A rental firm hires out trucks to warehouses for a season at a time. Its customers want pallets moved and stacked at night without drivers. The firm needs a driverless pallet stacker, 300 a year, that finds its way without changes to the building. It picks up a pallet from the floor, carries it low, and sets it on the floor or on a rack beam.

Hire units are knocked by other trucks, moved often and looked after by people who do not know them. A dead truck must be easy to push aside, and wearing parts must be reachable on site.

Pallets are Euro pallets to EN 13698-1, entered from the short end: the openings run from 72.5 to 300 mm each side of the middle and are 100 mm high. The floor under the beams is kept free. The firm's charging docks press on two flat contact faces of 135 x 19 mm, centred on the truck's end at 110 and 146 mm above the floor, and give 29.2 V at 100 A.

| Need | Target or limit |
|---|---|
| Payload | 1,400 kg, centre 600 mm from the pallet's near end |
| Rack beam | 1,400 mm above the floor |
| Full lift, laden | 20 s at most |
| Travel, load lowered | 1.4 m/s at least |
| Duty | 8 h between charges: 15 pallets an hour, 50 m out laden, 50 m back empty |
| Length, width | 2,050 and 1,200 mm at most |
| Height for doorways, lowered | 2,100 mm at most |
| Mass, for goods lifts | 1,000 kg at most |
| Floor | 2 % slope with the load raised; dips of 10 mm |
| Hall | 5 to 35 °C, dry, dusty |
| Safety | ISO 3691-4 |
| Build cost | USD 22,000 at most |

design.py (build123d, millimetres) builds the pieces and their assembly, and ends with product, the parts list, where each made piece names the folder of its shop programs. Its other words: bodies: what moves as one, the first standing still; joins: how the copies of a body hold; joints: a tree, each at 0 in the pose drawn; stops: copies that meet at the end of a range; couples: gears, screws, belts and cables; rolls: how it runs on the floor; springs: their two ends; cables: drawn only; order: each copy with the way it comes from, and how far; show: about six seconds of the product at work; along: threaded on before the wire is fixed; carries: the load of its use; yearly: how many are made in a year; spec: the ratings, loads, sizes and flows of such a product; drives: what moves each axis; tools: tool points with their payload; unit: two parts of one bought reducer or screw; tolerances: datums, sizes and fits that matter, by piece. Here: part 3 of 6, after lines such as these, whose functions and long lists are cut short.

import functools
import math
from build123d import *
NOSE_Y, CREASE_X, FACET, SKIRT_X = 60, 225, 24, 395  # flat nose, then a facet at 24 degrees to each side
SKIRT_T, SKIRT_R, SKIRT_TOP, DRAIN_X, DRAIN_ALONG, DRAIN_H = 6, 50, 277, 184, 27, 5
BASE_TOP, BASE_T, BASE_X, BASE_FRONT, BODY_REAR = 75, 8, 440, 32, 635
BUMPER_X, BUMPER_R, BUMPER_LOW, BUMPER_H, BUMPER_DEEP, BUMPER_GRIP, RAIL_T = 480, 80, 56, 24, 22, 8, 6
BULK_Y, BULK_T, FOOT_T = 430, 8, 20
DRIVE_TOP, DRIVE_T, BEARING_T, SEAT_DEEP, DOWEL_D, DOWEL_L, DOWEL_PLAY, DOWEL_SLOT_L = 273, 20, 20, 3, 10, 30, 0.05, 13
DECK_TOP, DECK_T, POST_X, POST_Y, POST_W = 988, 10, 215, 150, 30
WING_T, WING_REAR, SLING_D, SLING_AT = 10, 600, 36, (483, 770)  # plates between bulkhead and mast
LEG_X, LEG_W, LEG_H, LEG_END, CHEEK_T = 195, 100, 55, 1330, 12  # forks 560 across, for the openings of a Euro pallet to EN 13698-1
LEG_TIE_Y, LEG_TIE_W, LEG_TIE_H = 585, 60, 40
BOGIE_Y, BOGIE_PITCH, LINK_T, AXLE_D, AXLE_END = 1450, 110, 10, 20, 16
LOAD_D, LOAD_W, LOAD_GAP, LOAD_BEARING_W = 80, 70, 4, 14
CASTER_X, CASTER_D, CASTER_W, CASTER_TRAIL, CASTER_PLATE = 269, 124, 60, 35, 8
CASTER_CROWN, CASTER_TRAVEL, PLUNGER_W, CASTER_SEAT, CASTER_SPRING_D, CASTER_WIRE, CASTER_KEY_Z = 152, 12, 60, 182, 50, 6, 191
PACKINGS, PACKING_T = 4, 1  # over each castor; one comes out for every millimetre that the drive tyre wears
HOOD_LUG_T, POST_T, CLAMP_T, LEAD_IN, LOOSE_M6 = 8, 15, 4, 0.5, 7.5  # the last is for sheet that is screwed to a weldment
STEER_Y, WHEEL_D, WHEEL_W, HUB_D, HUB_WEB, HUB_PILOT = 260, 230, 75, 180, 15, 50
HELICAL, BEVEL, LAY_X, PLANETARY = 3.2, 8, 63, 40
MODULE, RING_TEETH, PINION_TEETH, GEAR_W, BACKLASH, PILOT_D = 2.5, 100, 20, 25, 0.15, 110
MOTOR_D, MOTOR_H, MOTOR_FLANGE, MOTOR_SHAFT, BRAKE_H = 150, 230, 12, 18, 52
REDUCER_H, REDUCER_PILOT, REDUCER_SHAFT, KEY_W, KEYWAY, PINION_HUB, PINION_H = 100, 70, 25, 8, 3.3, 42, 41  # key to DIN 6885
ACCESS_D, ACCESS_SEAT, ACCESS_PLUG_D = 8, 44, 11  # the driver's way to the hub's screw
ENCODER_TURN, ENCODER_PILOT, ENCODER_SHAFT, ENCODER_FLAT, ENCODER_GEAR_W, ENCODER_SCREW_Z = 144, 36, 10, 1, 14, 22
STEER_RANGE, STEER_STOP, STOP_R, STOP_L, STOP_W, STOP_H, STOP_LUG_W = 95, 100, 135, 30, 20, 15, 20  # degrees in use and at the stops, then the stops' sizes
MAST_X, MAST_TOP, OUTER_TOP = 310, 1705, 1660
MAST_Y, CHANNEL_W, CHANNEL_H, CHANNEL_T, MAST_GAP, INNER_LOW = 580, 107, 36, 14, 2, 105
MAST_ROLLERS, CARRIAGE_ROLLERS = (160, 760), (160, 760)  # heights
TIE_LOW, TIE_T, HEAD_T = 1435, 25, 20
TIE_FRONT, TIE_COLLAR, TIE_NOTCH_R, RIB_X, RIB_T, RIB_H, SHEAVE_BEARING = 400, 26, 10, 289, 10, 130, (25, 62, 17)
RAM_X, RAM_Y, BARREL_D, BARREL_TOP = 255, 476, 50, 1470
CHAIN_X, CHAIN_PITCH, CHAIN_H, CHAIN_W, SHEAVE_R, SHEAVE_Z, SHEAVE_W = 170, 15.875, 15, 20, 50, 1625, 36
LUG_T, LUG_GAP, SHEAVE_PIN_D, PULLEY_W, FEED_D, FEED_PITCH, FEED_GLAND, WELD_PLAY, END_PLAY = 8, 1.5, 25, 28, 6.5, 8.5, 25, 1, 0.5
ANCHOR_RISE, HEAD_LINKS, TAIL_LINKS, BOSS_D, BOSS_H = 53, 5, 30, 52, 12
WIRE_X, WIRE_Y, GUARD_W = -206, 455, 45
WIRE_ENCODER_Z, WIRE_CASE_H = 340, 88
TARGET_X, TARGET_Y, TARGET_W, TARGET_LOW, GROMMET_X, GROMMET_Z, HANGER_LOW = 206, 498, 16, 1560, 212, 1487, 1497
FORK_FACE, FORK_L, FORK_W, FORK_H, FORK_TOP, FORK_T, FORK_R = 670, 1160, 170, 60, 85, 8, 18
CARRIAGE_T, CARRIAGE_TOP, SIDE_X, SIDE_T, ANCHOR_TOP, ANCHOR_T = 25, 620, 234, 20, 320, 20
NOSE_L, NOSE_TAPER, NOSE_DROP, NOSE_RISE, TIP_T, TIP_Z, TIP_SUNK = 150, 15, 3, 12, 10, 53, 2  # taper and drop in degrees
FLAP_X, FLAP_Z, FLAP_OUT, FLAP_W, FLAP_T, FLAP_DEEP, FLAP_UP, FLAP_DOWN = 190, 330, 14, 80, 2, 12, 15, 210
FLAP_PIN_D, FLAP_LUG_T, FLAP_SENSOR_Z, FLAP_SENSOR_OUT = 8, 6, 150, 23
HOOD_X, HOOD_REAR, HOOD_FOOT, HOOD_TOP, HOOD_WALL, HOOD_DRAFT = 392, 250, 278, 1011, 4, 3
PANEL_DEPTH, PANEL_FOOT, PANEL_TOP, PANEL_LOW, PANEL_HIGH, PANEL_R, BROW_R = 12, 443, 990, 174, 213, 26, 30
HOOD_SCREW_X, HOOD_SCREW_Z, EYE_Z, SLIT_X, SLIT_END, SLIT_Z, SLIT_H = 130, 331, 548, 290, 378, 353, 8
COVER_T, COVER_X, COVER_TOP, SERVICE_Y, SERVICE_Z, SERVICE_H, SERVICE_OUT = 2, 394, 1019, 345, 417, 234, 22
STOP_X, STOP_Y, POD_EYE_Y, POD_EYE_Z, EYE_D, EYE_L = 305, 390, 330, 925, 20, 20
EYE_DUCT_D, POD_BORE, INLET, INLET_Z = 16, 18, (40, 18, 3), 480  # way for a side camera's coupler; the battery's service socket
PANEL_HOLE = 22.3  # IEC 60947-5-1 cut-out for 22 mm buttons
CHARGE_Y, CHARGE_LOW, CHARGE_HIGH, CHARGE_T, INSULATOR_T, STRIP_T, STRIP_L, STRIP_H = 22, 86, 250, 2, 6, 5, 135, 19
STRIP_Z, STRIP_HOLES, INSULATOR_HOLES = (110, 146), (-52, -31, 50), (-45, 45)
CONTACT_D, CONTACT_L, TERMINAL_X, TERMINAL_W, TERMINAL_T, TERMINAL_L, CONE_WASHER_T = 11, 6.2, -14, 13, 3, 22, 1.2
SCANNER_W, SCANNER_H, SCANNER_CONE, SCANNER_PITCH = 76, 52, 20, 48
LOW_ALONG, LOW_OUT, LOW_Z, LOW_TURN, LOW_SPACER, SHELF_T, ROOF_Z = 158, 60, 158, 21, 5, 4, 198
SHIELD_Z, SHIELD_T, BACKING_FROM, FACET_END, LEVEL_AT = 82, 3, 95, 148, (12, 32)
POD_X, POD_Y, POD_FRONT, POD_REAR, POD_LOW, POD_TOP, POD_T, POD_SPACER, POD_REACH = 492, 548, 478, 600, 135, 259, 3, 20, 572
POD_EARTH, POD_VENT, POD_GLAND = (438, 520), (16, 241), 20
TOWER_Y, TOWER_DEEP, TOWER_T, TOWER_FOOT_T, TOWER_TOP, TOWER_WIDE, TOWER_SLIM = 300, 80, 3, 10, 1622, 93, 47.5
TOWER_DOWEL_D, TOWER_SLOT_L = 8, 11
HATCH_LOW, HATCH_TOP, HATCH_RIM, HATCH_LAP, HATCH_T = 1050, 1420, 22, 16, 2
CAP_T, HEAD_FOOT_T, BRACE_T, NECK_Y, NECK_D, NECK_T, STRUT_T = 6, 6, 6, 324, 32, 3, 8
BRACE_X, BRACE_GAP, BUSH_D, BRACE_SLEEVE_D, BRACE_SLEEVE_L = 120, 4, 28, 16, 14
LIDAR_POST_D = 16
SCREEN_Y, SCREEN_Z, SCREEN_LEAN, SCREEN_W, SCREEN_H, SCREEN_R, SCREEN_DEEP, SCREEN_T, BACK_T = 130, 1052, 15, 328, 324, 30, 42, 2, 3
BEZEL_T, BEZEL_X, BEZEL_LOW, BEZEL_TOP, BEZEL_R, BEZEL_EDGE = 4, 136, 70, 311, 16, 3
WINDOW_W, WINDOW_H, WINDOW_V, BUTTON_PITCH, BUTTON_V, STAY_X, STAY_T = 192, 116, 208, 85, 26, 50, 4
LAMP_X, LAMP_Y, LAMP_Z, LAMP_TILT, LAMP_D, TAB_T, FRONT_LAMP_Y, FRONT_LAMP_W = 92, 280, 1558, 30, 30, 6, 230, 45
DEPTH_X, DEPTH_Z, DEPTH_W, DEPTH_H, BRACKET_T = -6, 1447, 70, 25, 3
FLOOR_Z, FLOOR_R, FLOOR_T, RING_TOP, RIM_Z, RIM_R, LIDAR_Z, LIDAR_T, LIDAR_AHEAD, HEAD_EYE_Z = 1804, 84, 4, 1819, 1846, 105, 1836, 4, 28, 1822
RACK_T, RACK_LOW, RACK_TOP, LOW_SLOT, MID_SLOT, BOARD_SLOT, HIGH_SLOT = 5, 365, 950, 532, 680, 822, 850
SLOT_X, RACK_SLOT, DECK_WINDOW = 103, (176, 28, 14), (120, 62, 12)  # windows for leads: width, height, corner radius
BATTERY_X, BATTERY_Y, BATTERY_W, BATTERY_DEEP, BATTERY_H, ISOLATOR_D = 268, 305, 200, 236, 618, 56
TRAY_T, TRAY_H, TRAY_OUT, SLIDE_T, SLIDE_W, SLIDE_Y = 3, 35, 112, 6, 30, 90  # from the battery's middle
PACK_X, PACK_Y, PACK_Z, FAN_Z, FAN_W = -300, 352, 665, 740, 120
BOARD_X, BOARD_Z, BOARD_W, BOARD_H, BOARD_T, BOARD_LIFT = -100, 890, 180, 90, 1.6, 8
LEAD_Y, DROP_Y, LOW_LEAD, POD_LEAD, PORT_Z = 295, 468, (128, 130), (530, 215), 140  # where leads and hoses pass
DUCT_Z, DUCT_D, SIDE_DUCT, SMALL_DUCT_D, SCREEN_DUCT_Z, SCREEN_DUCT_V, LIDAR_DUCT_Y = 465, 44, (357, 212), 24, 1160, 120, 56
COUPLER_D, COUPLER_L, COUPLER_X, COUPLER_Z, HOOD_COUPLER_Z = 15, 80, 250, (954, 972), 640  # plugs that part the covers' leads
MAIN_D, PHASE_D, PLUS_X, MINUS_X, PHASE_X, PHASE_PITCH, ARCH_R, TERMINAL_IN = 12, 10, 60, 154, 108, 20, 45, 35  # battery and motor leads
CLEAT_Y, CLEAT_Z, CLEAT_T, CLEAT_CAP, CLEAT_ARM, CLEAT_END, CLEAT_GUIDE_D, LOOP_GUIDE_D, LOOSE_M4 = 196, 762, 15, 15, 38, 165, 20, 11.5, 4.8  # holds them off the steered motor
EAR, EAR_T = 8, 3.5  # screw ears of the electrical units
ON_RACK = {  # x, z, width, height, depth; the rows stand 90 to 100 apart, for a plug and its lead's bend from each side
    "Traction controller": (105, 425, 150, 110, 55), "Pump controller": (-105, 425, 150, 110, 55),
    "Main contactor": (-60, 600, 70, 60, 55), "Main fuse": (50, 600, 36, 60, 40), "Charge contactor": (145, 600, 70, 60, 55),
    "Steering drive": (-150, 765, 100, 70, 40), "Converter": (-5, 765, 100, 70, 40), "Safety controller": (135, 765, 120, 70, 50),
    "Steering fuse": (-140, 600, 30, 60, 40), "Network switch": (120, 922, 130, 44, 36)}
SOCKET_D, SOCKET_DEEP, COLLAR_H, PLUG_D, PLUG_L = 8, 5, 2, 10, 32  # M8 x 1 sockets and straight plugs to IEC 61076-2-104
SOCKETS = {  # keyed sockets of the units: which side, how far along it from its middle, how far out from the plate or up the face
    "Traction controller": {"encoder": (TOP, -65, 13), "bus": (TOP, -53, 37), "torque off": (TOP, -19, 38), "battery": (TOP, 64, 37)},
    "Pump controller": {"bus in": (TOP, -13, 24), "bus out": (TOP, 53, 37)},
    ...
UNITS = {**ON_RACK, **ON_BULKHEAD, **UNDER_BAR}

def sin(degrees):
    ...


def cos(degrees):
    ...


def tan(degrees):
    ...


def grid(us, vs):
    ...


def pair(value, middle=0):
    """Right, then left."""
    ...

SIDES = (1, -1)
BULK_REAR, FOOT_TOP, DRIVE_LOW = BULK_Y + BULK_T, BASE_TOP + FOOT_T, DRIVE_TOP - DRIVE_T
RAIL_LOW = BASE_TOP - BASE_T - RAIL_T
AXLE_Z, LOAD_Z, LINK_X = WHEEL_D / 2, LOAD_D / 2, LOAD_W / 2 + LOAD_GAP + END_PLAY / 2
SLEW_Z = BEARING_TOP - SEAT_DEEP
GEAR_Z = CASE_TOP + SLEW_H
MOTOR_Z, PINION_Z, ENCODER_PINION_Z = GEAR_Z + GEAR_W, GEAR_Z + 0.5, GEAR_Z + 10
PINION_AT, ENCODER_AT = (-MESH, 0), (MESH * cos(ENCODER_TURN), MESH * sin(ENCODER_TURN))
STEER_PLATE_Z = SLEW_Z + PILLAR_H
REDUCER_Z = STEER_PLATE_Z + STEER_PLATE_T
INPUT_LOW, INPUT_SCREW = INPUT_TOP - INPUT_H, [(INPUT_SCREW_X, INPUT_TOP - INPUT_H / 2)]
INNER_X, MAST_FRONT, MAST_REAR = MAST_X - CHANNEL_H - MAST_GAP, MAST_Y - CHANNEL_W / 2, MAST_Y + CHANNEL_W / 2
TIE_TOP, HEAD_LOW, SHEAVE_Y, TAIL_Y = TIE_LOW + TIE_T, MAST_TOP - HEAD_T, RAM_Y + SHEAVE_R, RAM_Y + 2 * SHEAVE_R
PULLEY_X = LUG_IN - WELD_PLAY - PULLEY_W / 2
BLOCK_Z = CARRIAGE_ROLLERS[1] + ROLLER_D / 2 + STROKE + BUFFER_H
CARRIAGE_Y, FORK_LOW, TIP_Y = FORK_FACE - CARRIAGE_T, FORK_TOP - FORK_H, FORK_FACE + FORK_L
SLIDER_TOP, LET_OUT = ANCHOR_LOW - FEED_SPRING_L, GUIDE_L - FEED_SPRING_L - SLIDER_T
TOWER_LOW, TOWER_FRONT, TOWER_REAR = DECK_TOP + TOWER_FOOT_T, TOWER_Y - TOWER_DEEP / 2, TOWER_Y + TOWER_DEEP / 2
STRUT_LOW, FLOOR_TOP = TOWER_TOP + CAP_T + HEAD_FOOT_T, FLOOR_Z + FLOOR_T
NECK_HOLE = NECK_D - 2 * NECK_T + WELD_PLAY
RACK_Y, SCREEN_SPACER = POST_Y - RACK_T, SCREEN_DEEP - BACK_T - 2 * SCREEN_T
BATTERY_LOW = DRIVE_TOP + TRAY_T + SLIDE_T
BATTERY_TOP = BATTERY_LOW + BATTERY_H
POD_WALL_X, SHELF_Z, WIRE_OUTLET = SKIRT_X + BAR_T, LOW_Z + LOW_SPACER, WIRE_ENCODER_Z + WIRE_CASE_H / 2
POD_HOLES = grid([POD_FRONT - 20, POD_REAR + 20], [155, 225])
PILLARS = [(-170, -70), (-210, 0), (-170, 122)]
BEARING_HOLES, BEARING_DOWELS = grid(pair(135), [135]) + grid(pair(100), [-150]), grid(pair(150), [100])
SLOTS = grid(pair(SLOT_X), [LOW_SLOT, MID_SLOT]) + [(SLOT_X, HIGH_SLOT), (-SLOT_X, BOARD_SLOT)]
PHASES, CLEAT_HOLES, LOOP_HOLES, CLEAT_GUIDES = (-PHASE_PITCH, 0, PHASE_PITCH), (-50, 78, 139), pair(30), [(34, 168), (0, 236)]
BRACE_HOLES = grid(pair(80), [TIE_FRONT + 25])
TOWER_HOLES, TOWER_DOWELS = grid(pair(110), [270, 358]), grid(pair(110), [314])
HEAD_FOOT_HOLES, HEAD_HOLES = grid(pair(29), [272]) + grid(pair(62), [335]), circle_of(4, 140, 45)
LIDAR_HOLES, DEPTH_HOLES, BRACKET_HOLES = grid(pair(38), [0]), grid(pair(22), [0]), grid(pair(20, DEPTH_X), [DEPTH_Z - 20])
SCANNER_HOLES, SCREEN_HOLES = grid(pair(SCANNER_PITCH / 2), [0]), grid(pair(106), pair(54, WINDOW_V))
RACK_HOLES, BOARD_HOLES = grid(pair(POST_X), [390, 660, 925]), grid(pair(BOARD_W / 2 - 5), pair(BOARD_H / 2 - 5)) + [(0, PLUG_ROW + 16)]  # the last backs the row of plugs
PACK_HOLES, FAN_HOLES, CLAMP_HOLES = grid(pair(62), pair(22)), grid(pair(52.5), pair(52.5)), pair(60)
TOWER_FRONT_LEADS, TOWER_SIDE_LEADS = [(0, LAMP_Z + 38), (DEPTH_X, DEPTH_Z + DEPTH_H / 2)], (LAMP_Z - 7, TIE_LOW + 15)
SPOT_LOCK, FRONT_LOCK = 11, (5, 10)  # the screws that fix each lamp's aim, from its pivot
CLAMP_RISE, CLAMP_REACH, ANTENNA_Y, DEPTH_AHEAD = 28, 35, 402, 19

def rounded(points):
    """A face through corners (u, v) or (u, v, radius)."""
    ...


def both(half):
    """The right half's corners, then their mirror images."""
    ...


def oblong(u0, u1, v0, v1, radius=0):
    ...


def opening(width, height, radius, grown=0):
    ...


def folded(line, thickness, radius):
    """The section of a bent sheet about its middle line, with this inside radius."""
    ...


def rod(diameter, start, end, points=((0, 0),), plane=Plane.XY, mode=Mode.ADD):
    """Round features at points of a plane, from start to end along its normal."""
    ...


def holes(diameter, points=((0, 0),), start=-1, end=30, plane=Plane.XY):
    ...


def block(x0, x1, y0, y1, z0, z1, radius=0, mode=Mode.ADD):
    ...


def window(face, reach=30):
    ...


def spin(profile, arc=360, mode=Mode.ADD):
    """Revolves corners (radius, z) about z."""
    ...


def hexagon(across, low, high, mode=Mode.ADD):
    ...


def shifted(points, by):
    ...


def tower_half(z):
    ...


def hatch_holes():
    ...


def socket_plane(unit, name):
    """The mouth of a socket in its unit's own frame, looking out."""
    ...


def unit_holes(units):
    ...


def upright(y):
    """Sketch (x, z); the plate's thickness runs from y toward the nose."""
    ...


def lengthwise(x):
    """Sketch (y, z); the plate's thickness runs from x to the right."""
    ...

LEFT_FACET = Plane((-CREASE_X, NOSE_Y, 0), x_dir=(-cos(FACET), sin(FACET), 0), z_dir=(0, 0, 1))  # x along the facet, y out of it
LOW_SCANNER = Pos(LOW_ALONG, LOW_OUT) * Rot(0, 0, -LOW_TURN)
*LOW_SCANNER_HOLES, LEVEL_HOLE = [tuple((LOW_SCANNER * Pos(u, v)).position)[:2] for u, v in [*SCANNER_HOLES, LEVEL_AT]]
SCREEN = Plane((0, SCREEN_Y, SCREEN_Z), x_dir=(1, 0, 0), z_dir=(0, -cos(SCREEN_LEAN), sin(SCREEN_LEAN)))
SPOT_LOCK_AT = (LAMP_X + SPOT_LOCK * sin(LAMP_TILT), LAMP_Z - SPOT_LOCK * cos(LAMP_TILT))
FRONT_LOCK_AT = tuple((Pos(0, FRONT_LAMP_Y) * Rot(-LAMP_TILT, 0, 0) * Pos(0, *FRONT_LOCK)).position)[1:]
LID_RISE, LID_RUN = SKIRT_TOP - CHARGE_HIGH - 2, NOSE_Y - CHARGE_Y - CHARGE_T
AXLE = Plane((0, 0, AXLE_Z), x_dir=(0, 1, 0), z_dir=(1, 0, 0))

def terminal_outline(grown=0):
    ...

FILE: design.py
def make_charge_lid():
    with BuildPart() as part:
        extrude(rounded(both([(70, 0), (99, math.hypot(LID_RISE, LID_RUN))])), CHARGE_T)
    return part.part


def make_insulator():
    with BuildPart() as part:
        extrude(oblong(-70, 70, STRIP_Z[0] - 14, STRIP_Z[1] + 14, 3), INSULATOR_T)
        holes(CONTACT_D + 0.2, grid(STRIP_HOLES[:2], STRIP_Z))
        holes(5.5, grid(STRIP_HOLES[2:], STRIP_Z))
        holes(4.5, grid(INSULATOR_HOLES, [sum(STRIP_Z) / 2]))
    return part.part


def make_charging_strip():
    with BuildPart() as part:
        extrude(oblong(-STRIP_L / 2, STRIP_L / 2, -STRIP_H / 2, STRIP_H / 2, 1.5), STRIP_T)
        with Locations(*[(x, 0, STRIP_T) for x in STRIP_HOLES]):
            CounterSinkHole(2.75, 5.6, counter_sink_angle=90)
    return part.part


def make_contact_sleeve():
    """Longer than the insulator is thick: the screw clamps strip, sleeve and lug copper to copper, and no plastic lies in the joint."""
    with BuildPart() as part:
        rod(CONTACT_D, 0, CONTACT_L)
        holes(5.3)
    return part.part


def make_cable_lug():
    """A right-angle lug on the two close screws of a strip."""
    with BuildPart() as part:
        extrude(terminal_outline(), TERMINAL_T)
        rod(10, TERMINAL_T, TERMINAL_L, [(TERMINAL_X, 0)])
        holes(5.3, grid(STRIP_HOLES[:2], [0]))
    return part.part


def make_scanner():
    """Hung head down; its origin is the middle of the mounting face."""
    with BuildPart() as part:
        half = SCANNER_W / 2
        block(-half, half, -half, half, -SCANNER_H, 0, 8)
        spin([(0, -SCANNER_H), (35, -SCANNER_H), (29, -SCANNER_H - SCANNER_CONE, 3), (0, -SCANNER_H - SCANNER_CONE)])
        block(-26, 26, half - 1, half, -47, -20, mode=Mode.SUBTRACT)  # front panel
        block(-8, 8, half - 2, half, -30, -20, mode=Mode.SUBTRACT)  # display
        for side in SIDES:  # holes for mounting it on its side
            holes(4, grid(pair(26), [-34]), side * half, side * (half - 5), Plane.YZ)
        holes(5, SCANNER_HOLES, -12, 0)
    return part.part


def make_scanner_shelf():
    with BuildPart() as part:
        extrude(rounded([(BACKING_FROM, 0), (FACET_END, 0), (LOW_ALONG + 47, LOW_OUT - 35, 12), (LOW_ALONG + 40, LOW_OUT + 38, 12), (LOW_ALONG - 38, LOW_OUT + 35, 20)]), SHELF_T)
        holes(5.5, LOW_SCANNER_HOLES)
        holes(4, [LEVEL_HOLE])  # a set screw levels the scanner's field
    return part.part


def make_scanner_back():
    """Stands on the skirt between shield and shelf."""
    with BuildPart() as part:
        extrude(oblong(BACKING_FROM, FACET_END, SHIELD_Z + SHIELD_T, SHELF_Z), SHELF_T)
        holes(26, [LOW_LEAD])
    return part.part


def make_scanner_shield():
    with BuildPart() as part:
        extrude(rounded([(BACKING_FROM, 0), (FACET_END, 0), (LOW_ALONG + 102, 8, 6), (LOW_ALONG + 100, 24, 6), (LOW_ALONG + 48, LOW_OUT - 5, 30),
                         (LOW_ALONG + 36, LOW_OUT + 46, 35), (LOW_ALONG - 42, LOW_OUT + 46, 35)]), SHIELD_T)
    return part.part


def make_scanner_guard():
    with BuildPart() as part:
        knee, tip, end, wide, droop = 115, 0, 207, 105, 22
        extrude(Plane.XZ * folded([(end, 0), (knee, 0), (tip, (tip - knee) * tan(droop))], SHELF_T, 4), -wide)
        wing = Plane((knee, 0, 0), x_dir=(cos(droop), 0, sin(droop)), z_dir=(-sin(droop), 0, cos(droop)))
        window(wing * rounded([(-6, wide), (-130, wide), (-130, 12)]), 5)
        window(rounded([(end - 40, wide), (end, wide), (end, wide - 22)]), 5)
        holes(10, LOW_SCANNER_HOLES, -5, 5)  # for the keys
        holes(6, [LEVEL_HOLE], -5, 5)
    return part.part


def pod_line():
    wall, outer = POD_WALL_X + POD_T / 2, POD_X + 52
    return [(wall, POD_FRONT - 32), (wall, POD_FRONT), (472, POD_FRONT), (outer, POD_FRONT + 27), (outer, POD_REAR), (wall, POD_REAR), (wall, POD_REAR + 32)]

def make_pod_wall():
    with BuildPart() as part:
        extrude(Pos(0, 0, POD_LOW) * folded(pod_line(), POD_T, 3), POD_TOP - POD_LOW)
        field = rounded([(496, POD_FRONT - 8), (POD_REACH, POD_FRONT - 8), (POD_REACH, POD_REAR + 8), (484, POD_REAR + 8), (484, POD_FRONT + 24)])
        extrude(Pos(0, 0, POD_LOW) * field, 75, mode=Mode.SUBTRACT)  # the scanner's field
        holes(LOOSE_M6, POD_HOLES, POD_WALL_X, POD_WALL_X + POD_T, Plane.YZ)
        knee, shoulder = (Vector(*corner) for corner in pod_line()[2:4])
        holes(6, [POD_VENT], -POD_T, POD_T, Plane(knee, x_dir=shoulder - knee, z_dir=(shoulder - knee).cross(Vector(0, 0, 1))))
    return part.part


def make_pod_roof():
    with BuildPart() as part:
        _, _, knee, shoulder, corner, _, _ = pod_line()
        extrude(rounded([(POD_WALL_X, POD_FRONT - 1.5), (knee[0], knee[1] - 1.5, 6), (shoulder[0] + 1.5, shoulder[1] - 1, 6), (corner[0] + 1.5, POD_REAR + 1.5, 6), (POD_WALL_X, POD_REAR + 1.5)]), POD_T)
        holes(5.5, shifted([(v, u) for u, v in SCANNER_HOLES], (POD_X, POD_Y)))
        holes(5, [POD_EARTH])  # earths the screen of the scanner's lead
    return part.part


def make_pod_floor():
    with BuildPart() as part:
        extrude(rounded([(POD_WALL_X, POD_FRONT - 1.5), (490, POD_FRONT - 1.5, 10), (540, POD_Y - 20, 25), (520, POD_REAR + 1.5, 25), (POD_WALL_X, POD_REAR + 1.5)]), POD_T)
    return part.part


def make_pod_shield():
    with BuildPart() as part:
        front, rear = POD_FRONT + POD_T / 2, POD_REAR - POD_T / 2
        extrude(rounded([(435, front), (470, front), (500, front + 25), (POD_REACH, front + 25, 40), (POD_REACH, rear, 40), (435, rear)]), POD_T)
    return part.part


# ---------------------------------------------------------------- tower, screen and head

def make_tower_foot(dowelled=True):
    """The right dowel stands in a hole and places the tower. The left one stands in a slot that points at the hole, and only sets its heading."""
    with BuildPart() as part:
        extrude(oblong(-126, 126, HOOD_REAR + 3, 375, 10), TOWER_FOOT_T)
        window(Pos(0, TOWER_Y) * opening(*DECK_WINDOW, 4))
        holes(11, TOWER_HOLES)
        if dowelled:  # cut in one set-up, with a lead-in on the underside
            with BuildSketch():
                with Locations(TOWER_DOWELS[0]):
                    Circle((TOWER_DOWEL_D + DOWEL_PLAY) / 2)
                with Locations(TOWER_DOWELS[1]):
                    SlotOverall(TOWER_SLOT_L, TOWER_DOWEL_D + DOWEL_PLAY)
            extrude(amount=TOWER_FOOT_T, mode=Mode.SUBTRACT)
            chamfer(part.edges(Select.LAST).group_by(Axis.Z)[0], LEAD_IN)
    return part.part


def tower_outline(inset, past=0):
    return rounded(both([(tower_half(z) - inset, z) for z in (TOWER_LOW - past, TOWER_TOP + past)]))


def tower_body(inset, past):
    with BuildPart() as body:
        extrude(Plane.XZ.offset(-TOWER_REAR) * tower_outline(inset, past), TOWER_DEEP - inset)
        fillet([e for e in body.edges().group_by(Axis.Y)[0] if abs(e.center().X) > 1], 2 * TOWER_T - inset)
    return body.part


def make_tower_shell():
    with BuildPart() as part:
        add(tower_body(0, 5))
        add(tower_body(TOWER_T, 10), mode=Mode.SUBTRACT)
        block(-100, 100, TOWER_FRONT, TOWER_REAR, TOWER_LOW, TOWER_TOP, mode=Mode.INTERSECT)
        front = Plane.XZ.offset(-TOWER_FRONT)
        holes(6.4, BRACKET_HOLES, -5, 1, front)  # for clinch nuts
        holes(SMALL_DUCT_D, [(0, SCREEN_DUCT_Z)], -5, 1, front)  # leads to the screen
        holes(14, TOWER_FRONT_LEADS, -5, 1, front)
        holes(14, grid([LEAD_Y], TOWER_SIDE_LEADS), -100, 100, Plane.YZ)
    return part.part


def hatch_outline(grown):
    return rounded(both([(tower_half(z) - HATCH_RIM + grown, z, 8) for z in (HATCH_LOW - grown, HATCH_TOP + grown)]))


def make_tower_back():
    with BuildPart() as part:
        extrude(tower_outline(0), TOWER_T)
        window(hatch_outline(0))  # the harness is laid through it, with its plugs on
        holes(4, hatch_holes())
    return part.part


def make_tower_hatch():
    with BuildPart() as part:
        extrude(hatch_outline(HATCH_LAP), HATCH_T)
        holes(4.5, hatch_holes())
    return part.part


def make_tower_cap():
    with BuildPart() as part:
        extrude(oblong(-71.5, 71.5, TOWER_FRONT - 5, TOWER_REAR + 12, 8), CAP_T)
        holes(5, HEAD_FOOT_HOLES)
        holes(NECK_HOLE, [(0, NECK_Y)])
    return part.part


def make_tower_brace():
    """Stands clear above the cross tie, on two rubber bushes that slide on sleeves: it steadies the tower, and takes none of the chains' pull or the mast's bending."""
    with BuildPart() as part:
        extrude(rounded(both([(52, TOWER_REAR + TOWER_T), (BRACE_X, TIE_FRONT, 20), (BRACE_X, TIE_FRONT + 47, 8)])), BRACE_T)
        holes(BUSH_D, BRACE_HOLES)
    return part.part


def make_lamp_tab():
    with BuildPart() as part:
        low, high = LAMP_Z - 17, LAMP_Z + 8
        extrude(rounded([(tower_half(low), low), (LAMP_X + 13, low, 7), (LAMP_X + 10, high + 2, 8), (tower_half(high), high)]), TAB_T)
        holes(6.6, [(LAMP_X, LAMP_Z)])
        holes(4.5, [SPOT_LOCK_AT])
    return part.part


def make_spot_lamp():
    """Its origin is the pivot; it shines along -z."""
    with BuildPart() as part:
        spin([(0, 12), (LAMP_D / 2 - 1, 12, 2), (LAMP_D / 2 - 1, -20), (LAMP_D / 2, -20), (LAMP_D / 2, -36, 3), (0, -36)])
        extrude(Plane.XZ * oblong(-7, 7, -SPOT_LOCK - 7, 7, 7), LAMP_D / 2)
        holes(6, start=0, end=LAMP_D / 2, plane=Plane.XZ)
        holes(4, [(0, -SPOT_LOCK)], 5, LAMP_D / 2, Plane.XZ)
    return part.part


def make_lamp_yoke():
    with BuildPart() as part:
        half = FRONT_LAMP_W / 2 + BRACKET_T / 2
        extrude(folded(both([(half, FRONT_LAMP_Y - 10), (half, TOWER_FRONT - BRACKET_T / 2)]), BRACKET_T, BRACKET_T), 14, both=True)
        holes(5.5, [(FRONT_LAMP_Y, 0)], -40, 40, Plane.YZ)
        holes(4.5, [FRONT_LOCK_AT], -40, 40, Plane.YZ)
    return part.part


def make_front_lamp():
    with BuildPart() as part:
        half = FRONT_LAMP_W / 2
        block(-half, half, -14, 14, -26, 22, 6)
        block(-half - 2, half + 2, -16, 16, -34, -26, 10)
        for side in SIDES:
            holes(5, start=side * half, end=side * (half - 11), plane=Plane.YZ)
            holes(4, [FRONT_LOCK], side * half, side * (half - 11), Plane.YZ)
    return part.part


def make_camera_bracket():
    with BuildPart() as part:
        extrude(Plane.YZ * folded([(-BRACKET_T / 2, -30), (-BRACKET_T / 2, -BRACKET_T / 2), (-DEPTH_AHEAD - 11, -BRACKET_T / 2)], BRACKET_T, BRACKET_T), 31, both=True)
        holes(4.5, shifted(DEPTH_HOLES, (0, -DEPTH_AHEAD)), -5, 1)
        holes(5.5, shifted(BRACKET_HOLES, (-DEPTH_X, -DEPTH_Z)), -1, 5, Plane.XZ)
    return part.part


def make_depth_camera():
    with BuildPart() as part:
        extrude(Plane.XZ * oblong(-DEPTH_W / 2, DEPTH_W / 2, 0, DEPTH_H, 3), 12, both=True)
        rod(11, -DEPTH_W / 2 - 11, -DEPTH_W / 2, [(0, DEPTH_H / 2)], Plane.YZ)  # plug
        holes(7, [(13, DEPTH_H / 2)], 10, 12, Plane.XZ)
        holes(4, DEPTH_HOLES, 0, 9)
    return part.part


def make_screen_stay():
    with BuildPart() as part:
        low, high = (SCREEN.from_local_coords((0, v, -SCREEN_DEEP)) for v in (60, 270))
        extrude(rounded([(low.Y, low.Z), (TOWER_FRONT, low.Z - 20), (TOWER_FRONT, high.Z), (high.Y, high.Z)]), STAY_T)
    return part.part


def screen_outline():
    return oblong(-SCREEN_W / 2, SCREEN_W / 2, 0, SCREEN_H, SCREEN_R)


def screen_window():
    return Pos(0, WINDOW_V) * oblong(-WINDOW_W / 2, WINDOW_W / 2, -WINDOW_H / 2, WINDOW_H / 2, 3)


def make_screen_face():
    with BuildPart() as part:
        extrude(screen_outline(), SCREEN_T)
        window(screen_window())
        holes(4.5, SCREEN_HOLES)
        holes(PANEL_HOLE, grid((-BUTTON_PITCH, 0, BUTTON_PITCH), [BUTTON_V]))
        holes(2.5, grid(pair(106), [BEZEL_LOW - 12]))  # vents
    return part.part


def make_screen_rim():
    """One of two halves; its origin is the middle of the housing."""
    with BuildPart() as part:
        x, y = (SCREEN_W - SCREEN_T) / 2, (SCREEN_H - SCREEN_T) / 2
        extrude(folded(both([(x, 0.1), (x, y)]), SCREEN_T, SCREEN_R - SCREEN_T), SCREEN_DEEP - SCREEN_T - BACK_T)
    return part.part


def make_screen_back():
    with BuildPart() as part:
        extrude(screen_outline(), BACK_T)
        holes(4.5, SCREEN_HOLES)
        holes(SMALL_DUCT_D, [(0, SCREEN_DUCT_V)])
    return part.part


def make_screen_bezel(blended=True):
    with BuildPart() as part:
        extrude(oblong(-BEZEL_X, BEZEL_X, BEZEL_LOW, BEZEL_TOP, BEZEL_R), BEZEL_T)
        if blended:
            fillet(part.edges().group_by(Axis.Z)[-1], BEZEL_EDGE)
        window(screen_window())
        holes(4.5, SCREEN_HOLES)
    return part.part


def make_display():
    with BuildPart() as part:
        half, high = WINDOW_W / 2 - 0.4, WINDOW_H / 2 - 0.4
        block(-half, half, WINDOW_V - high, WINDOW_V + high, -26, 0, 3)
        block(-half - 18, half + 18, WINDOW_V - high - 6, WINDOW_V + high + 6, -2 * SCREEN_T, -SCREEN_T, 4)
        holes(4.5, SCREEN_HOLES, -10, 0)
    return part.part


def make_head_foot():
    with BuildPart() as part:
        extrude(oblong(-71.5, 71.5, TOWER_FRONT - 5, TOWER_REAR + 12, 8), HEAD_FOOT_T)
        holes(5.5, HEAD_FOOT_HOLES)
        holes(NECK_HOLE, [(0, NECK_Y)])
    return part.part


def make_head_strut():
    with BuildPart() as part:
        extrude(rounded([(36, STRUT_LOW), (69, STRUT_LOW), (73, FLOOR_Z), (59, FLOOR_Z), (55, STRUT_LOW + 100, 200)]), STRUT_T)
    return part.part


def make_head_neck():
    with BuildPart() as part:
        rod(NECK_D, 0, FLOOR_Z - STRUT_LOW)
        holes(NECK_D - 2 * NECK_T, end=FLOOR_Z)
    return part.part


def make_head_floor():
    with BuildPart() as part:
        rod(2 * FLOOR_R, 0, FLOOR_T)
        holes(58, [(0, -LIDAR_AHEAD)])
        holes(NECK_HOLE, [(0, NECK_Y - TOWER_Y)])
        holes(4.5, HEAD_HOLES)
    return part.part


def make_light_ring():
    with BuildPart() as part:
        spin([(FLOOR_R + 0.4, FLOOR_Z), (89, FLOOR_Z, 2), (94, RING_TOP), (FLOOR_R - 2, RING_TOP), (FLOOR_R - 2, FLOOR_TOP), (FLOOR_R + 0.4, FLOOR_TOP)])
        block(-23.3, 23.3, -RIM_R, 0, FLOOR_Z, RING_TOP, mode=Mode.SUBTRACT)
    return part.part


def make_led_strip():
    with BuildPart() as part:
        spin([(FLOOR_R - 5, 0), (FLOOR_R - 2.5, 0), (FLOOR_R - 2.5, 8), (FLOOR_R - 5, 8)])
        block(-25, 25, -RIM_R, 0, 0, 8, mode=Mode.SUBTRACT)
    return part.part


def make_head_bowl():
    with BuildPart() as part:
        spin([(FLOOR_R + 0.4, FLOOR_Z), (89, FLOOR_Z, 2), (94, RING_TOP), (FLOOR_R + 0.4, RING_TOP)])
        block(-23, 23, -RIM_R, 0, FLOOR_Z, RING_TOP, mode=Mode.INTERSECT)  # the chin that keys the light ring
        spin([(FLOOR_R - 2, RING_TOP), (94, RING_TOP), (RIM_R - 3, RIM_Z), (RIM_R - 6, RIM_Z), (92, RING_TOP + 3), (FLOOR_R - 2, RING_TOP + 3)])
        rod(LIDAR_POST_D + 6, RING_TOP, RING_TOP + 12, HEAD_HOLES)  # rings that centre it on the posts
        with PolarLocations(84, len(HEAD_HOLES), 45), Locations((0, 0, RING_TOP + 6)):  # ribs
            Box(19, 4, 12)
        rod(EYE_D + 5, 72, 94, [(0, HEAD_EYE_Z)], Plane.XZ)
        holes(EYE_D + 0.2, [(0, HEAD_EYE_Z)], 60, 92, Plane.XZ)
        holes(12.4, [(0, HEAD_EYE_Z)], 60, RIM_R, Plane.XZ)
        holes(LIDAR_POST_D + 0.5, HEAD_HOLES, FLOOR_Z, RIM_Z)
    return part.part


def cap_section(inset):
    """The cap's skin from its rim to the lidar's opening, this far inside it."""
    return [(RIM_R - 1.4 * inset, RIM_Z), (RIM_R - 1.4 * inset - 0.1, RIM_Z + 6 - inset / 2, 2 - inset / 2), (65 - inset / 4, RIM_Z + 23 - inset, 150 - inset), (28.5, RIM_Z + 29 - inset)]


def make_head_cap():
    seat = LIDAR_Z + LIDAR_T
    with BuildPart() as bosses:
        with Locations(*[(x, y, seat + 15) for x, y in HEAD_HOLES]):
            Cone(4.7, 5.2, 30)
        spin([(28.5, seat), (RIM_R - 1.4 * 1.5, seat)] + cap_section(1.5)[1:], mode=Mode.INTERSECT)
    with BuildPart() as part:
        spin(cap_section(0) + cap_section(3)[::-1])
        add(bosses.part)
        holes(5, HEAD_HOLES, seat, seat + 8)  # for heat-set inserts
        with Locations(*[(x, y, seat + 15.5) for x, y in HEAD_HOLES]):
            Cone(2.5, 2.3, 15, mode=Mode.SUBTRACT)
    return part.part


def make_lidar_post():
    """Sets the lidar plate metal to metal on the head's floor, and leads the lidars' 14 W down into floor, struts and neck, which stand in free air."""
    with BuildPart() as part:
        rod(LIDAR_POST_D, 0, LIDAR_Z - FLOOR_TOP)
        holes(4.5)
    return part.part


def make_lidar_plate():
    with BuildPart() as part:
        rod(162, 0, LIDAR_T)
        holes(4.5, HEAD_HOLES)
        holes(3, LIDAR_HOLES + shifted(LIDAR_HOLES, (0, -LIDAR_AHEAD)))
        holes(SMALL_DUCT_D, [(0, LIDAR_DUCT_Y)])
    return part.part


def make_lidar():
    with BuildPart() as part:
        block(-32.5, 32.5, -32.5, 32.5, 0, 17, 6)
        block(-43, 43, -6, 6, 0, 2, 4)
        spin([(0, 17), (28, 17), (28, 36, 2), (0, 36)])
        holes(3.4, LIDAR_HOLES)
    return part.part


def make_lidar_dome():
    with BuildPart() as part:
        spin([(0, 36), (20, 36), (20, 60, 19), (0, 60)])
    return part.part


# ---------------------------------------------------------------- electrics and hydraulics

def make_controller_plate():
    with BuildPart() as part:
        half = POST_X + POST_W / 2
        extrude(oblong(-half, half, RACK_LOW, RACK_TOP, 8), RACK_T)
        for spot in SLOTS:
            window(Pos(*spot) * opening(*RACK_SLOT))
        holes(LOOSE_M6, RACK_HOLES)
        holes(4, unit_holes(ON_RACK) + grid(CLEAT_HOLES, [CLEAT_Z + CLEAT_T / 2]))
        holes(3, shifted(BOARD_HOLES, (BOARD_X, BOARD_Z)))
    return part.part


def cleat_grooves():
    """Half of each lies in the cleat and half in a cap; those by the plate are a little under the sheaths, which the cap squeezes."""
    holes(MAIN_D - 0.2, grid((PLUS_X, MINUS_X), [CLEAT_Y]))
    holes(PHASE_D - 0.2, [(PHASE_X + u, CLEAT_Y) for u in PHASES])
    holes(LOOP_GUIDE_D, grid(PHASES, [STEER_Y]))  # the motor's leads turn in these, so that their arch shares the steering's twist


def make_lead_cleat():
    """On the back of the controller plate. It holds the battery's and the motor's leads off the steered motor, and its arm guides the motor's slack loop on the steering axis."""
    with BuildPart() as part:
        left, heel = CLEAT_HOLES[0] - 10, CLEAT_Y + CLEAT_CAP
        extrude(rounded([(left, POST_Y), (CLEAT_END, POST_Y), (CLEAT_END, CLEAT_Y), (CLEAT_ARM, CLEAT_Y, 4), (CLEAT_ARM, STEER_Y), (-CLEAT_ARM, STEER_Y), (-CLEAT_ARM, heel, 4), (left, heel, 3)]), CLEAT_T)
        cleat_grooves()
        holes(CLEAT_GUIDE_D, CLEAT_GUIDES)  # the leads of encoder and brake pass with their plugs on
        holes(LOOSE_M4, grid(CLEAT_HOLES, [CLEAT_T / 2]), -heel, -POST_Y, Plane.XZ)
        holes(4, grid(LOOP_HOLES, [CLEAT_T / 2]), -STEER_Y, 18 - STEER_Y, Plane.XZ)
    return part.part


def cleat_cap(left, right, y, screws_at):
    with BuildPart() as part:
        extrude(rounded([(left, y), (right, y), (right, y + CLEAT_CAP, 3), (left, y + CLEAT_CAP, 3)]), CLEAT_T)
        cleat_grooves()
        holes(LOOSE_M4, grid(screws_at, [CLEAT_T / 2]), -y - CLEAT_CAP, -y, Plane.XZ)
    return part.part


def make_cleat_cap():
    return cleat_cap(CLEAT_ARM + 8, CLEAT_END, CLEAT_Y, CLEAT_HOLES[1:])


def make_loop_cap():
    return cleat_cap(-CLEAT_ARM, CLEAT_ARM, STEER_Y, LOOP_HOLES)


def make_unit(name):
    """A bought electrical unit: finned case with its sockets, and a screw ear at each side."""
    _, _, width, height, depth = UNITS[name]
    with BuildPart() as part:
        block(-width / 2, width / 2, -height / 2, height / 2, 0, depth, 4)
        block(-width / 2 - 2 * EAR + 2, width / 2 + 2 * EAR - 2, -9, 9, 0, EAR_T, 3)
        if width >= 100:
            with Locations((0, 0, depth)), GridLocations(14, 0, width // 14 - 1, 1):
                Box(7, height, 12, mode=Mode.SUBTRACT)
        holes(4.5, grid(pair(width / 2 + EAR), [0]))
        for plane in [socket_plane(name, key) for key in SOCKETS.get(name, ())]:
            rod(PLUG_D + 1, 0, COLLAR_H, plane=plane)
            holes(SOCKET_D, start=-SOCKET_DEEP, end=COLLAR_H, plane=plane)
    return part.part


def make_plug():
    with BuildPart() as part:
        spin([(0, -6), (SOCKET_D / 2, -6), (SOCKET_D / 2, 0), (PLUG_D / 2, 0), (PLUG_D / 2, PLUG_L - 10), (PLUG_D / 2 - 0.8, PLUG_L), (0, PLUG_L)])
        holes(FEED_D + 0.1, start=-6, end=PLUG_L)
    return part.part


def make_coupler():
    """A plug and socket in line, in a clip with its back on z = 0."""
    with BuildPart() as part:
        block(COUPLER_L / 2 - 12, COUPLER_L / 2 + 12, -COUPLER_D / 2, COUPLER_D / 2, 0, COUPLER_D / 2)
        rod(COUPLER_D - 2, 0, COUPLER_L, [(0, COUPLER_D / 2 + 1)], Plane.YZ)
        rod(COUPLER_D, COUPLER_L / 2 - 15, COUPLER_L / 2 + 15, [(0, COUPLER_D / 2 + 1)], Plane.YZ)
    return part.part


def make_io_board():
    with BuildPart() as part:
        extrude(oblong(-BOARD_W / 2, BOARD_W / 2, -BOARD_H / 2, BOARD_H / 2), BOARD_T)
        holes(3.2, BOARD_HOLES)
    return part.part


def make_fan():
    with BuildPart() as part:
        block(-FAN_W / 2, FAN_W / 2, -FAN_W / 2, FAN_W / 2, 0, 25, 6)
        holes(FAN_W - 6)
        rod(44, 0, 23)
        with Locations((0, 0, 2)), PolarLocations(39, 4):
            Box(40, 4, 4)
        with Locations((0, 0, 14)), PolarLocations(37, 7):
            Box(34, 20, 1.5, rotation=(35, 0, 0))
        holes(4.5, FAN_HOLES)
    return part.part


def make_battery():
    with BuildPart() as part:
        face = Plane.YZ.offset(BATTERY_W / 2)
        isolator = face.shift_origin((BATTERY_W / 2, SERVICE_Y - BATTERY_Y, SERVICE_Z - BATTERY_LOW))
        reach = COVER_X + SERVICE_OUT - COVER_T - 2 - BATTERY_X - BATTERY_W / 2
        block(-BATTERY_W / 2, BATTERY_W / 2, -BATTERY_DEEP / 2, BATTERY_DEEP / 2, 0, BATTERY_H, 6)
        rod(20, BATTERY_H, BATTERY_H + 12, grid([-TERMINAL_IN], [-85, -45]))  # terminals
        rod(ISOLATOR_D, 0, reach - 20, plane=isolator)
        extrude(isolator * opening(14, ISOLATOR_D, 6), reach)  # the isolator's handle
        extrude(isolator * Pos(0, INLET_Z - SERVICE_Z) * opening(*INLET), reach)  # service socket, under its cap
        extrude(face * Pos(0, 260) * opening(120, 70, 10), -40, mode=Mode.SUBTRACT)  # grip, to draw it out by
        rod(16, -60, 60, [(BATTERY_W / 2 - 10, 260)], Plane.XZ)
        for y in pair(60):  # lifting eyes
            extrude(Plane.XZ.offset(y) * rounded(both([(20, BATTERY_H), (20, BATTERY_H + 38, 18)])), 4, both=True)
        holes(20, [(0, BATTERY_H + 20)], -70, 70, Plane.XZ)
        holes(8, grid(CLAMP_HOLES, [BULK_Y - CLAMP_REACH - BATTERY_Y]), BATTERY_H - 16, BATTERY_H)
    return part.part


def make_power_pack():
    """Tank below, manifold in the middle, motor above."""
    with BuildPart() as part:
        rear = BULK_Y - PACK_Y
        block(-50, 50, -55, rear - 8, -40, 40, 4)
        block(-78, 78, rear - 8, rear, -35, 35)
        spin([(0, -285), (68, -285, 20), (68, -40, 12), (0, -40)])
        spin([(0, 40), (62, 40), (62, 250, 10), (0, 250)])
        rod(34, 55, 105, grid(pair(24), [0]), Plane.XZ)  # lowering valve and pressure sensor
        holes(9, PACK_HOLES, -rear, 0, Plane.XZ)
    return part.part


# ---------------------------------------------------------------- standard parts

HEADS = {"ISO4762": {3: (5.5, 3), 4: (7, 4), 5: (8.5, 5), 6: (10, 6), 8: (13, 8), 10: (16, 10), 12: (18, 12)},
         "ISO7380": {3: (5.7, 1.65), 4: (7.6, 2.2), 5: (9.5, 2.75), 6: (10.5, 3.3), 8: (14, 4.4), 10: (17.5, 5.5)}}


@functools.cache
def make_screw(size):
    standard, numbers = size.split()
    d, length = map(float, numbers.lstrip("M").split("x"))
    point = [(0, -length), (d / 2 - 0.5, -length), (d / 2, 0.5 - length)]
    with BuildPart() as part:
        if standard == "ISO4026":
            top, head = 0, [(d / 2, 0)]
        elif standard == "ISO10642":
            top, head = 0, [(d / 2, -0.62 * d), (1.12 * d, 0)]
        else:
            across, top = HEADS[standard][d]
            head = [(d / 2, 0), (across / 2, 0)] + ([(across / 2, top, d / 12)] if standard == "ISO4762" else [(across / 2, top / 6), (across * 0.4, top * 0.7, d / 2), (across * 0.22, top)])
        spin(point + head + [(0, top)])
        hexagon(d * (0.8 if standard == "ISO4762" else 0.5), top - d * 0.4, top, Mode.SUBTRACT)
    return part.part


def make_nut(thread, across, height):
    with BuildPart() as part:
        hexagon(across, 0, height)
        holes(thread, end=height)
    return part.part


def make_sleeve(bore, outside, low, high):
    """Washers, spacers and inserts."""
    with BuildPart() as part:
        rod(outside, low, high)
        holes(bore, start=low, end=high)
    return part.part


def make_pin(diameter, length):
    """Dowels and studs."""
    with BuildPart() as part:
        spin([(0, 0), (diameter / 2, 0), (diameter / 2, length - 0.6), (diameter / 2 - 0.6, length), (0, length)])
    return part.part


def make_clinch_nut():
    with BuildPart() as part:
        spin([(2.5, -0.9), (3.2, -0.9), (3.2, 0), (4.35, 0), (4.35, 2), (2.5, 2)])
    return part.part


def make_board_post():
    with BuildPart() as part:
        hexagon(5.5, 0, BOARD_LIFT)
        rod(3, -5, 0)
        holes(3, start=2, end=BOARD_LIFT)
    return part.part


# ---------------------------------------------------------------- where each copy goes

FLIP, HALF_TURN = Rot(180, 0, 0), Rot(0, 0, 180)
STEER = Pos(0, STEER_Y, 0)
PINION, ENCODER = STEER * Pos(*PINION_AT), STEER * Pos(*ENCODER_AT)
HEAD, RACK, BULKHEAD = Pos(0, TOWER_Y, 0), upright(RACK_Y), upright(BULK_Y)
BEHIND_BULKHEAD = Pos(0, BULK_REAR, 0) * Rot(-90, 0, 0)
ON_SCREEN, ON_FACET = SCREEN.location, LEFT_FACET.location


def sideways(x, y, z, side=1):
    """At this point, with z along +x or -x."""
    return Pos(x, y, z) * Rot(0, 90 * side, 0)


def at(frame, points, z=0, turn=Location()):
    return [frame * Pos(u, v, z) * turn for u, v in points]


def then(places, move):
    return [place * move for place in places]


def mirrored_uprights(y, thickness):
    """One flat plate on the right, and turned round on the left."""
    return [upright(y), Pos(0, y - thickness, 0) * HALF_TURN * Plane.XZ.location]


LOAD_AXLES = [sideways(x, y, LOAD_Z) for x in pair(LEG_X) for y in pair(BOGIE_PITCH / 2, BOGIE_Y)]
LOAD_BEARINGS = [axle * Pos(0, 0, z) for axle in LOAD_AXLES for z in (LOAD_W / 2 - LOAD_BEARING_W, -LOAD_W / 2)]
CASTERS = [Pos(x, STEER_Y, 0) for x in pair(CASTER_X)]
STUBS = [sideways(side * x, MAST_Y, z, side) for x, heights in ((INNER_X, MAST_ROLLERS), (SIDE_X, CARRIAGE_ROLLERS)) for side in SIDES for z in heights]
SHEAVES = [sideways(x, SHEAVE_Y, SHEAVE_Z) for x in pair(CHAIN_X)]
SHEAVE_BEARINGS = [sheave * Pos(0, 0, z) for sheave in SHEAVES for z in (SHEAVE_W / 2 - SHEAVE_BEARING[2], -SHEAVE_W / 2)]
STOP_BLOCKS = [Plane((side * (INNER_X - CHANNEL_T), MAST_Y, BLOCK_Z), x_dir=(0, -side, 0), z_dir=(-side, 0, 0)).location for side in SIDES]
FLAPS = [Pos(x, FORK_FACE + FLAP_OUT, FLAP_Z) for x in pair(FLAP_X)]
FLAP_PINS = [flap * sideways(-side * FLAP_W / 2, 0, 0, side) for flap, side in zip(FLAPS, SIDES)]
ANCHORS = [(x, y, z, grip) for y, z, grip in ((RAM_Y, TIE_TOP, TIE_T + BOSS_H), (TAIL_Y, ANCHOR_TOP, ANCHOR_T)) for x in pair(CHAIN_X)]
SLIDER, CLEAT = Pos(PULLEY_X, TAIL_Y, SLIDER_TOP), Pos(0, 0, CLEAT_Z)
FLAP_SENSORS = [Pos(x, FORK_FACE + FLAP_SENSOR_OUT, FLAP_SENSOR_Z) * Rot(-90, 0, 0) for x in pair(FLAP_X)]
TIP_SENSORS = [Pos(x, TIP_Y - TIP_SUNK, TIP_Z) * Rot(-90, 0, 0) for x in pair(LEG_X)]

MAST_SENSOR = Pos(TARGET_X, TARGET_Y, TIE_TOP)
CAMERA_PODS = [Plane((side * COVER_X, POD_EYE_Y, POD_EYE_Z), x_dir=(0, side, 0), z_dir=(side, 0, 0)).location for side in SIDES]
HOOD_SEATS = at(upright(NOSE_Y + SKIRT_T), grid(pair(HOOD_SCREW_X), [HOOD_SCREW_Z]))
HOOD_EYE = upright(NOSE_Y + PANEL_DEPTH) * Pos(0, EYE_Z)
STOP_BUTTONS = [Pos(x, STOP_Y, COVER_TOP) for x in pair(STOP_X)]
BUTTONS = at(ON_SCREEN, grid((-BUTTON_PITCH, 0, BUTTON_PITCH), [BUTTON_V]))
SCANNERS = [ON_FACET * LOW_SCANNER * Pos(0, 0, LOW_Z), Pos(POD_X, POD_Y, POD_TOP - POD_SPACER) * Rot(0, 0, -90)]
DEPTH_CAMERAS = [Pos(DEPTH_X, TOWER_FRONT - DEPTH_AHEAD, DEPTH_Z), Pos(0, CARRIAGE_Y - DEPTH_AHEAD, ANCHOR_TOP) * HALF_TURN]
LIDARS = [HEAD * Pos(0, 0, LIDAR_Z + LIDAR_T), HEAD * Pos(0, -LIDAR_AHEAD, LIDAR_Z) * FLIP]
STRIP_FACE, TERMINALS, INSULATOR_SCREWS = upright(CHARGE_Y - INSULATOR_T), grid(STRIP_HOLES[:2], STRIP_Z), grid(INSULATOR_HOLES, [sum(STRIP_Z) / 2])
BOARD = RACK * Pos(BOARD_X, BOARD_Z, BOARD_LIFT)
MOTOR = STEER * Pos(0, 0, MOTOR_Z)
WIRE_ENCODER = BEHIND_BULKHEAD * Pos(WIRE_X, -WIRE_ENCODER_Z)
PINION_PLACE = PINION * Pos(0, 0, PINION_Z) * HALF_TURN * Rot(0, 0, 180 / PINION_TEETH)
ENCODER_PINION_PLACE = ENCODER * Pos(0, 0, ENCODER_PINION_Z) * Rot(0, 0, ENCODER_TURN + 180 / PINION_TEETH)
TRAY = Pos(BATTERY_X, BATTERY_Y, DRIVE_TOP)
COVER_COUPLERS = at(BULKHEAD, grid((COUPLER_X, -COUPLER_X - COUPLER_L), COUPLER_Z))
HOOD_COUPLER = Plane((0, NOSE_Y + PANEL_DEPTH + HOOD_WALL, HOOD_COUPLER_Z), x_dir=(0, 0, 1), z_dir=(0, 1, 0)).location
HERE = Location()

PLACES = {
    "Base plate": [Pos(0, 0, BASE_TOP - BASE_T)],
    "Skirt": [HERE],
    "Side bar": [lengthwise(SKIRT_X), lengthwise(-POD_WALL_X)],
    "Foot plate": [Pos(0, 0, BASE_TOP)],
    "Bulkhead": [upright(BULK_REAR)],
    "Drive plate": [Pos(0, 0, DRIVE_LOW)],
    "Bearing plate": [STEER * Pos(0, 0, DRIVE_TOP)],
    "Bearing dowel": at(STEER, BEARING_DOWELS, DRIVE_TOP - DOWEL_L / 2),
    "Steering stop": [STEER * Rot(0, 0, 90 + side * STEER_STOP) * Pos(STOP_R, side * STOP_LUG_W / 2, DRIVE_LOW - STOP_H / 2) * turn for side, turn in zip(SIDES, (HERE, FLIP))],
    "Deck": [Pos(0, 0, DECK_TOP - DECK_T)],
    "Post": [Pos(x, POST_Y + POST_T / 2, DRIVE_TOP) for x in pair(POST_X)],
    "Mast wing": [lengthwise(MAST_X), lengthwise(-MAST_X - WING_T)],
    "Hood lug": at(upright(NOSE_Y + SKIRT_T + HOOD_LUG_T), grid(pair(HOOD_SCREW_X), [0])),
    "Battery tray": [TRAY],
    "Slide strip": at(TRAY, grid([0], pair(SLIDE_Y)), TRAY_T),
    "Battery clamp": [Pos(BATTERY_X, BULK_Y, BATTERY_TOP)],
    "Leg": [Pos(x, BULK_Y, BASE_TOP - LEG_H / 2) for x in pair(LEG_X)],
    "Leg tie": [Pos(LEG_W / 2 - LEG_X, LEG_TIE_Y, BASE_TOP - LEG_TIE_H / 2)],
    "Leg haunch": [Pos(x, LEG_TIE_Y, BASE_TOP - LEG_TIE_H / 2) for x in (LEG_X + LEG_W / 2, -MAST_X - WING_T)],
    "Leg cheek": [lengthwise(x + off) for x in pair(LEG_X) for off in (LEG_W / 2, -LEG_W / 2 - CHEEK_T)],
    "Bogie link": [lengthwise(x + off) * Pos(BOGIE_Y, LOAD_Z) for x in pair(LEG_X) for off in (LINK_X, -LINK_X - LINK_T)],
    "Load axle": LOAD_AXLES,
    "Load roller": LOAD_AXLES,
    "Load bearing inner": LOAD_BEARINGS,
    "Load bearing outer": LOAD_BEARINGS,
    "Bearing spacer": then(LOAD_AXLES, Pos(0, 0, LOAD_BEARING_W - LOAD_W / 2)),
    "Axle spacer": [axle * Pos(0, 0, z) for axle in LOAD_AXLES for z in (LOAD_W / 2, -LOAD_W / 2 - LOAD_GAP)],
    "Bogie pivot": [sideways(x, BOGIE_Y, LOAD_Z) for x in pair(LEG_X)],
    "Bumper rail": [Pos(0, 0, RAIL_LOW)],
    "Safety edge": [Pos(0, 0, BUMPER_LOW)],
    "Caster packing": [caster * Pos(0, 0, DRIVE_LOW - k * PACKING_T) for caster in CASTERS for k in range(1, PACKINGS + 1)],
    "Caster mount": CASTERS,
    "Caster plunger": CASTERS,
    "Caster spring": then(CASTERS, Pos(0, 0, CASTER_SEAT)),
    "Caster fork": CASTERS,
    "Caster wheel": then(CASTERS, sideways(0, CASTER_TRAIL, CASTER_D / 2)),
    "Gear case": [STEER],
    "Input pinion": [STEER],
    "Lay shaft": [STEER * Pos(LAY_X, 0)],
    "Wheel shaft": [STEER * AXLE.location],
    "Wheel centre": [STEER * AXLE.location],
    "Drive tyre": [STEER * AXLE.location],
    "Slewing ring outer": [STEER * Pos(0, 0, SLEW_Z)],
    "Slewing ring inner": [STEER * Pos(0, 0, SLEW_Z)],
    "Ring gear": [STEER * Pos(0, 0, GEAR_Z)],
    "Steering pinion": [PINION_PLACE],
    "Encoder pinion": [ENCODER_PINION_PLACE],
    "Steering plate": [STEER * Pos(0, 0, STEER_PLATE_Z)],
    "Pillar": at(STEER, PILLARS, SLEW_Z),
    "Pillar washer": at(STEER, PILLARS, REDUCER_Z),
    "Traction stator": [MOTOR],
    "Traction rotor": [MOTOR],
    "Brake magnet": [MOTOR * Pos(0, 0, MOTOR_H)],
    "Brake disc": [MOTOR * Pos(0, 0, MOTOR_H)],
    "Motor encoder": [MOTOR * Pos(0, 0, MOTOR_H + BRAKE_H)],
    "Reducer case": [PINION * Pos(0, 0, REDUCER_Z)],
    "Planet carrier": [PINION_PLACE * Pos(0, 0, REDUCER_Z - PINION_Z)],
    "Sun gear": [PINION * Pos(0, 0, REDUCER_Z)],
    "Access plug": at(PINION * Pos(0, 0, REDUCER_Z) * upright(-ACCESS_SEAT), INPUT_SCREW),
    "Steering stator": [PINION * Pos(0, 0, REDUCER_Z + REDUCER_H)],
    "Steering rotor": [PINION * Pos(0, 0, REDUCER_Z + REDUCER_H)],
    "Angle encoder": [ENCODER * Pos(0, 0, REDUCER_Z)],
    "Encoder shaft": [ENCODER_PINION_PLACE * Pos(0, 0, REDUCER_Z - ENCODER_PINION_Z)],
    "Outer rail": [Pos(side * MAST_X, MAST_Y, FOOT_TOP) * Rot(0, 0, 90 * side) for side in SIDES],
    "Inner rail": [Pos(side * INNER_X, MAST_Y, INNER_LOW) * Rot(0, 0, 90 * side) for side in SIDES],
    "Cross tie": [Pos(0, 0, TIE_LOW)],
    "Tie rib": [lengthwise(x - RIB_T / 2) for x in pair(RIB_X)],
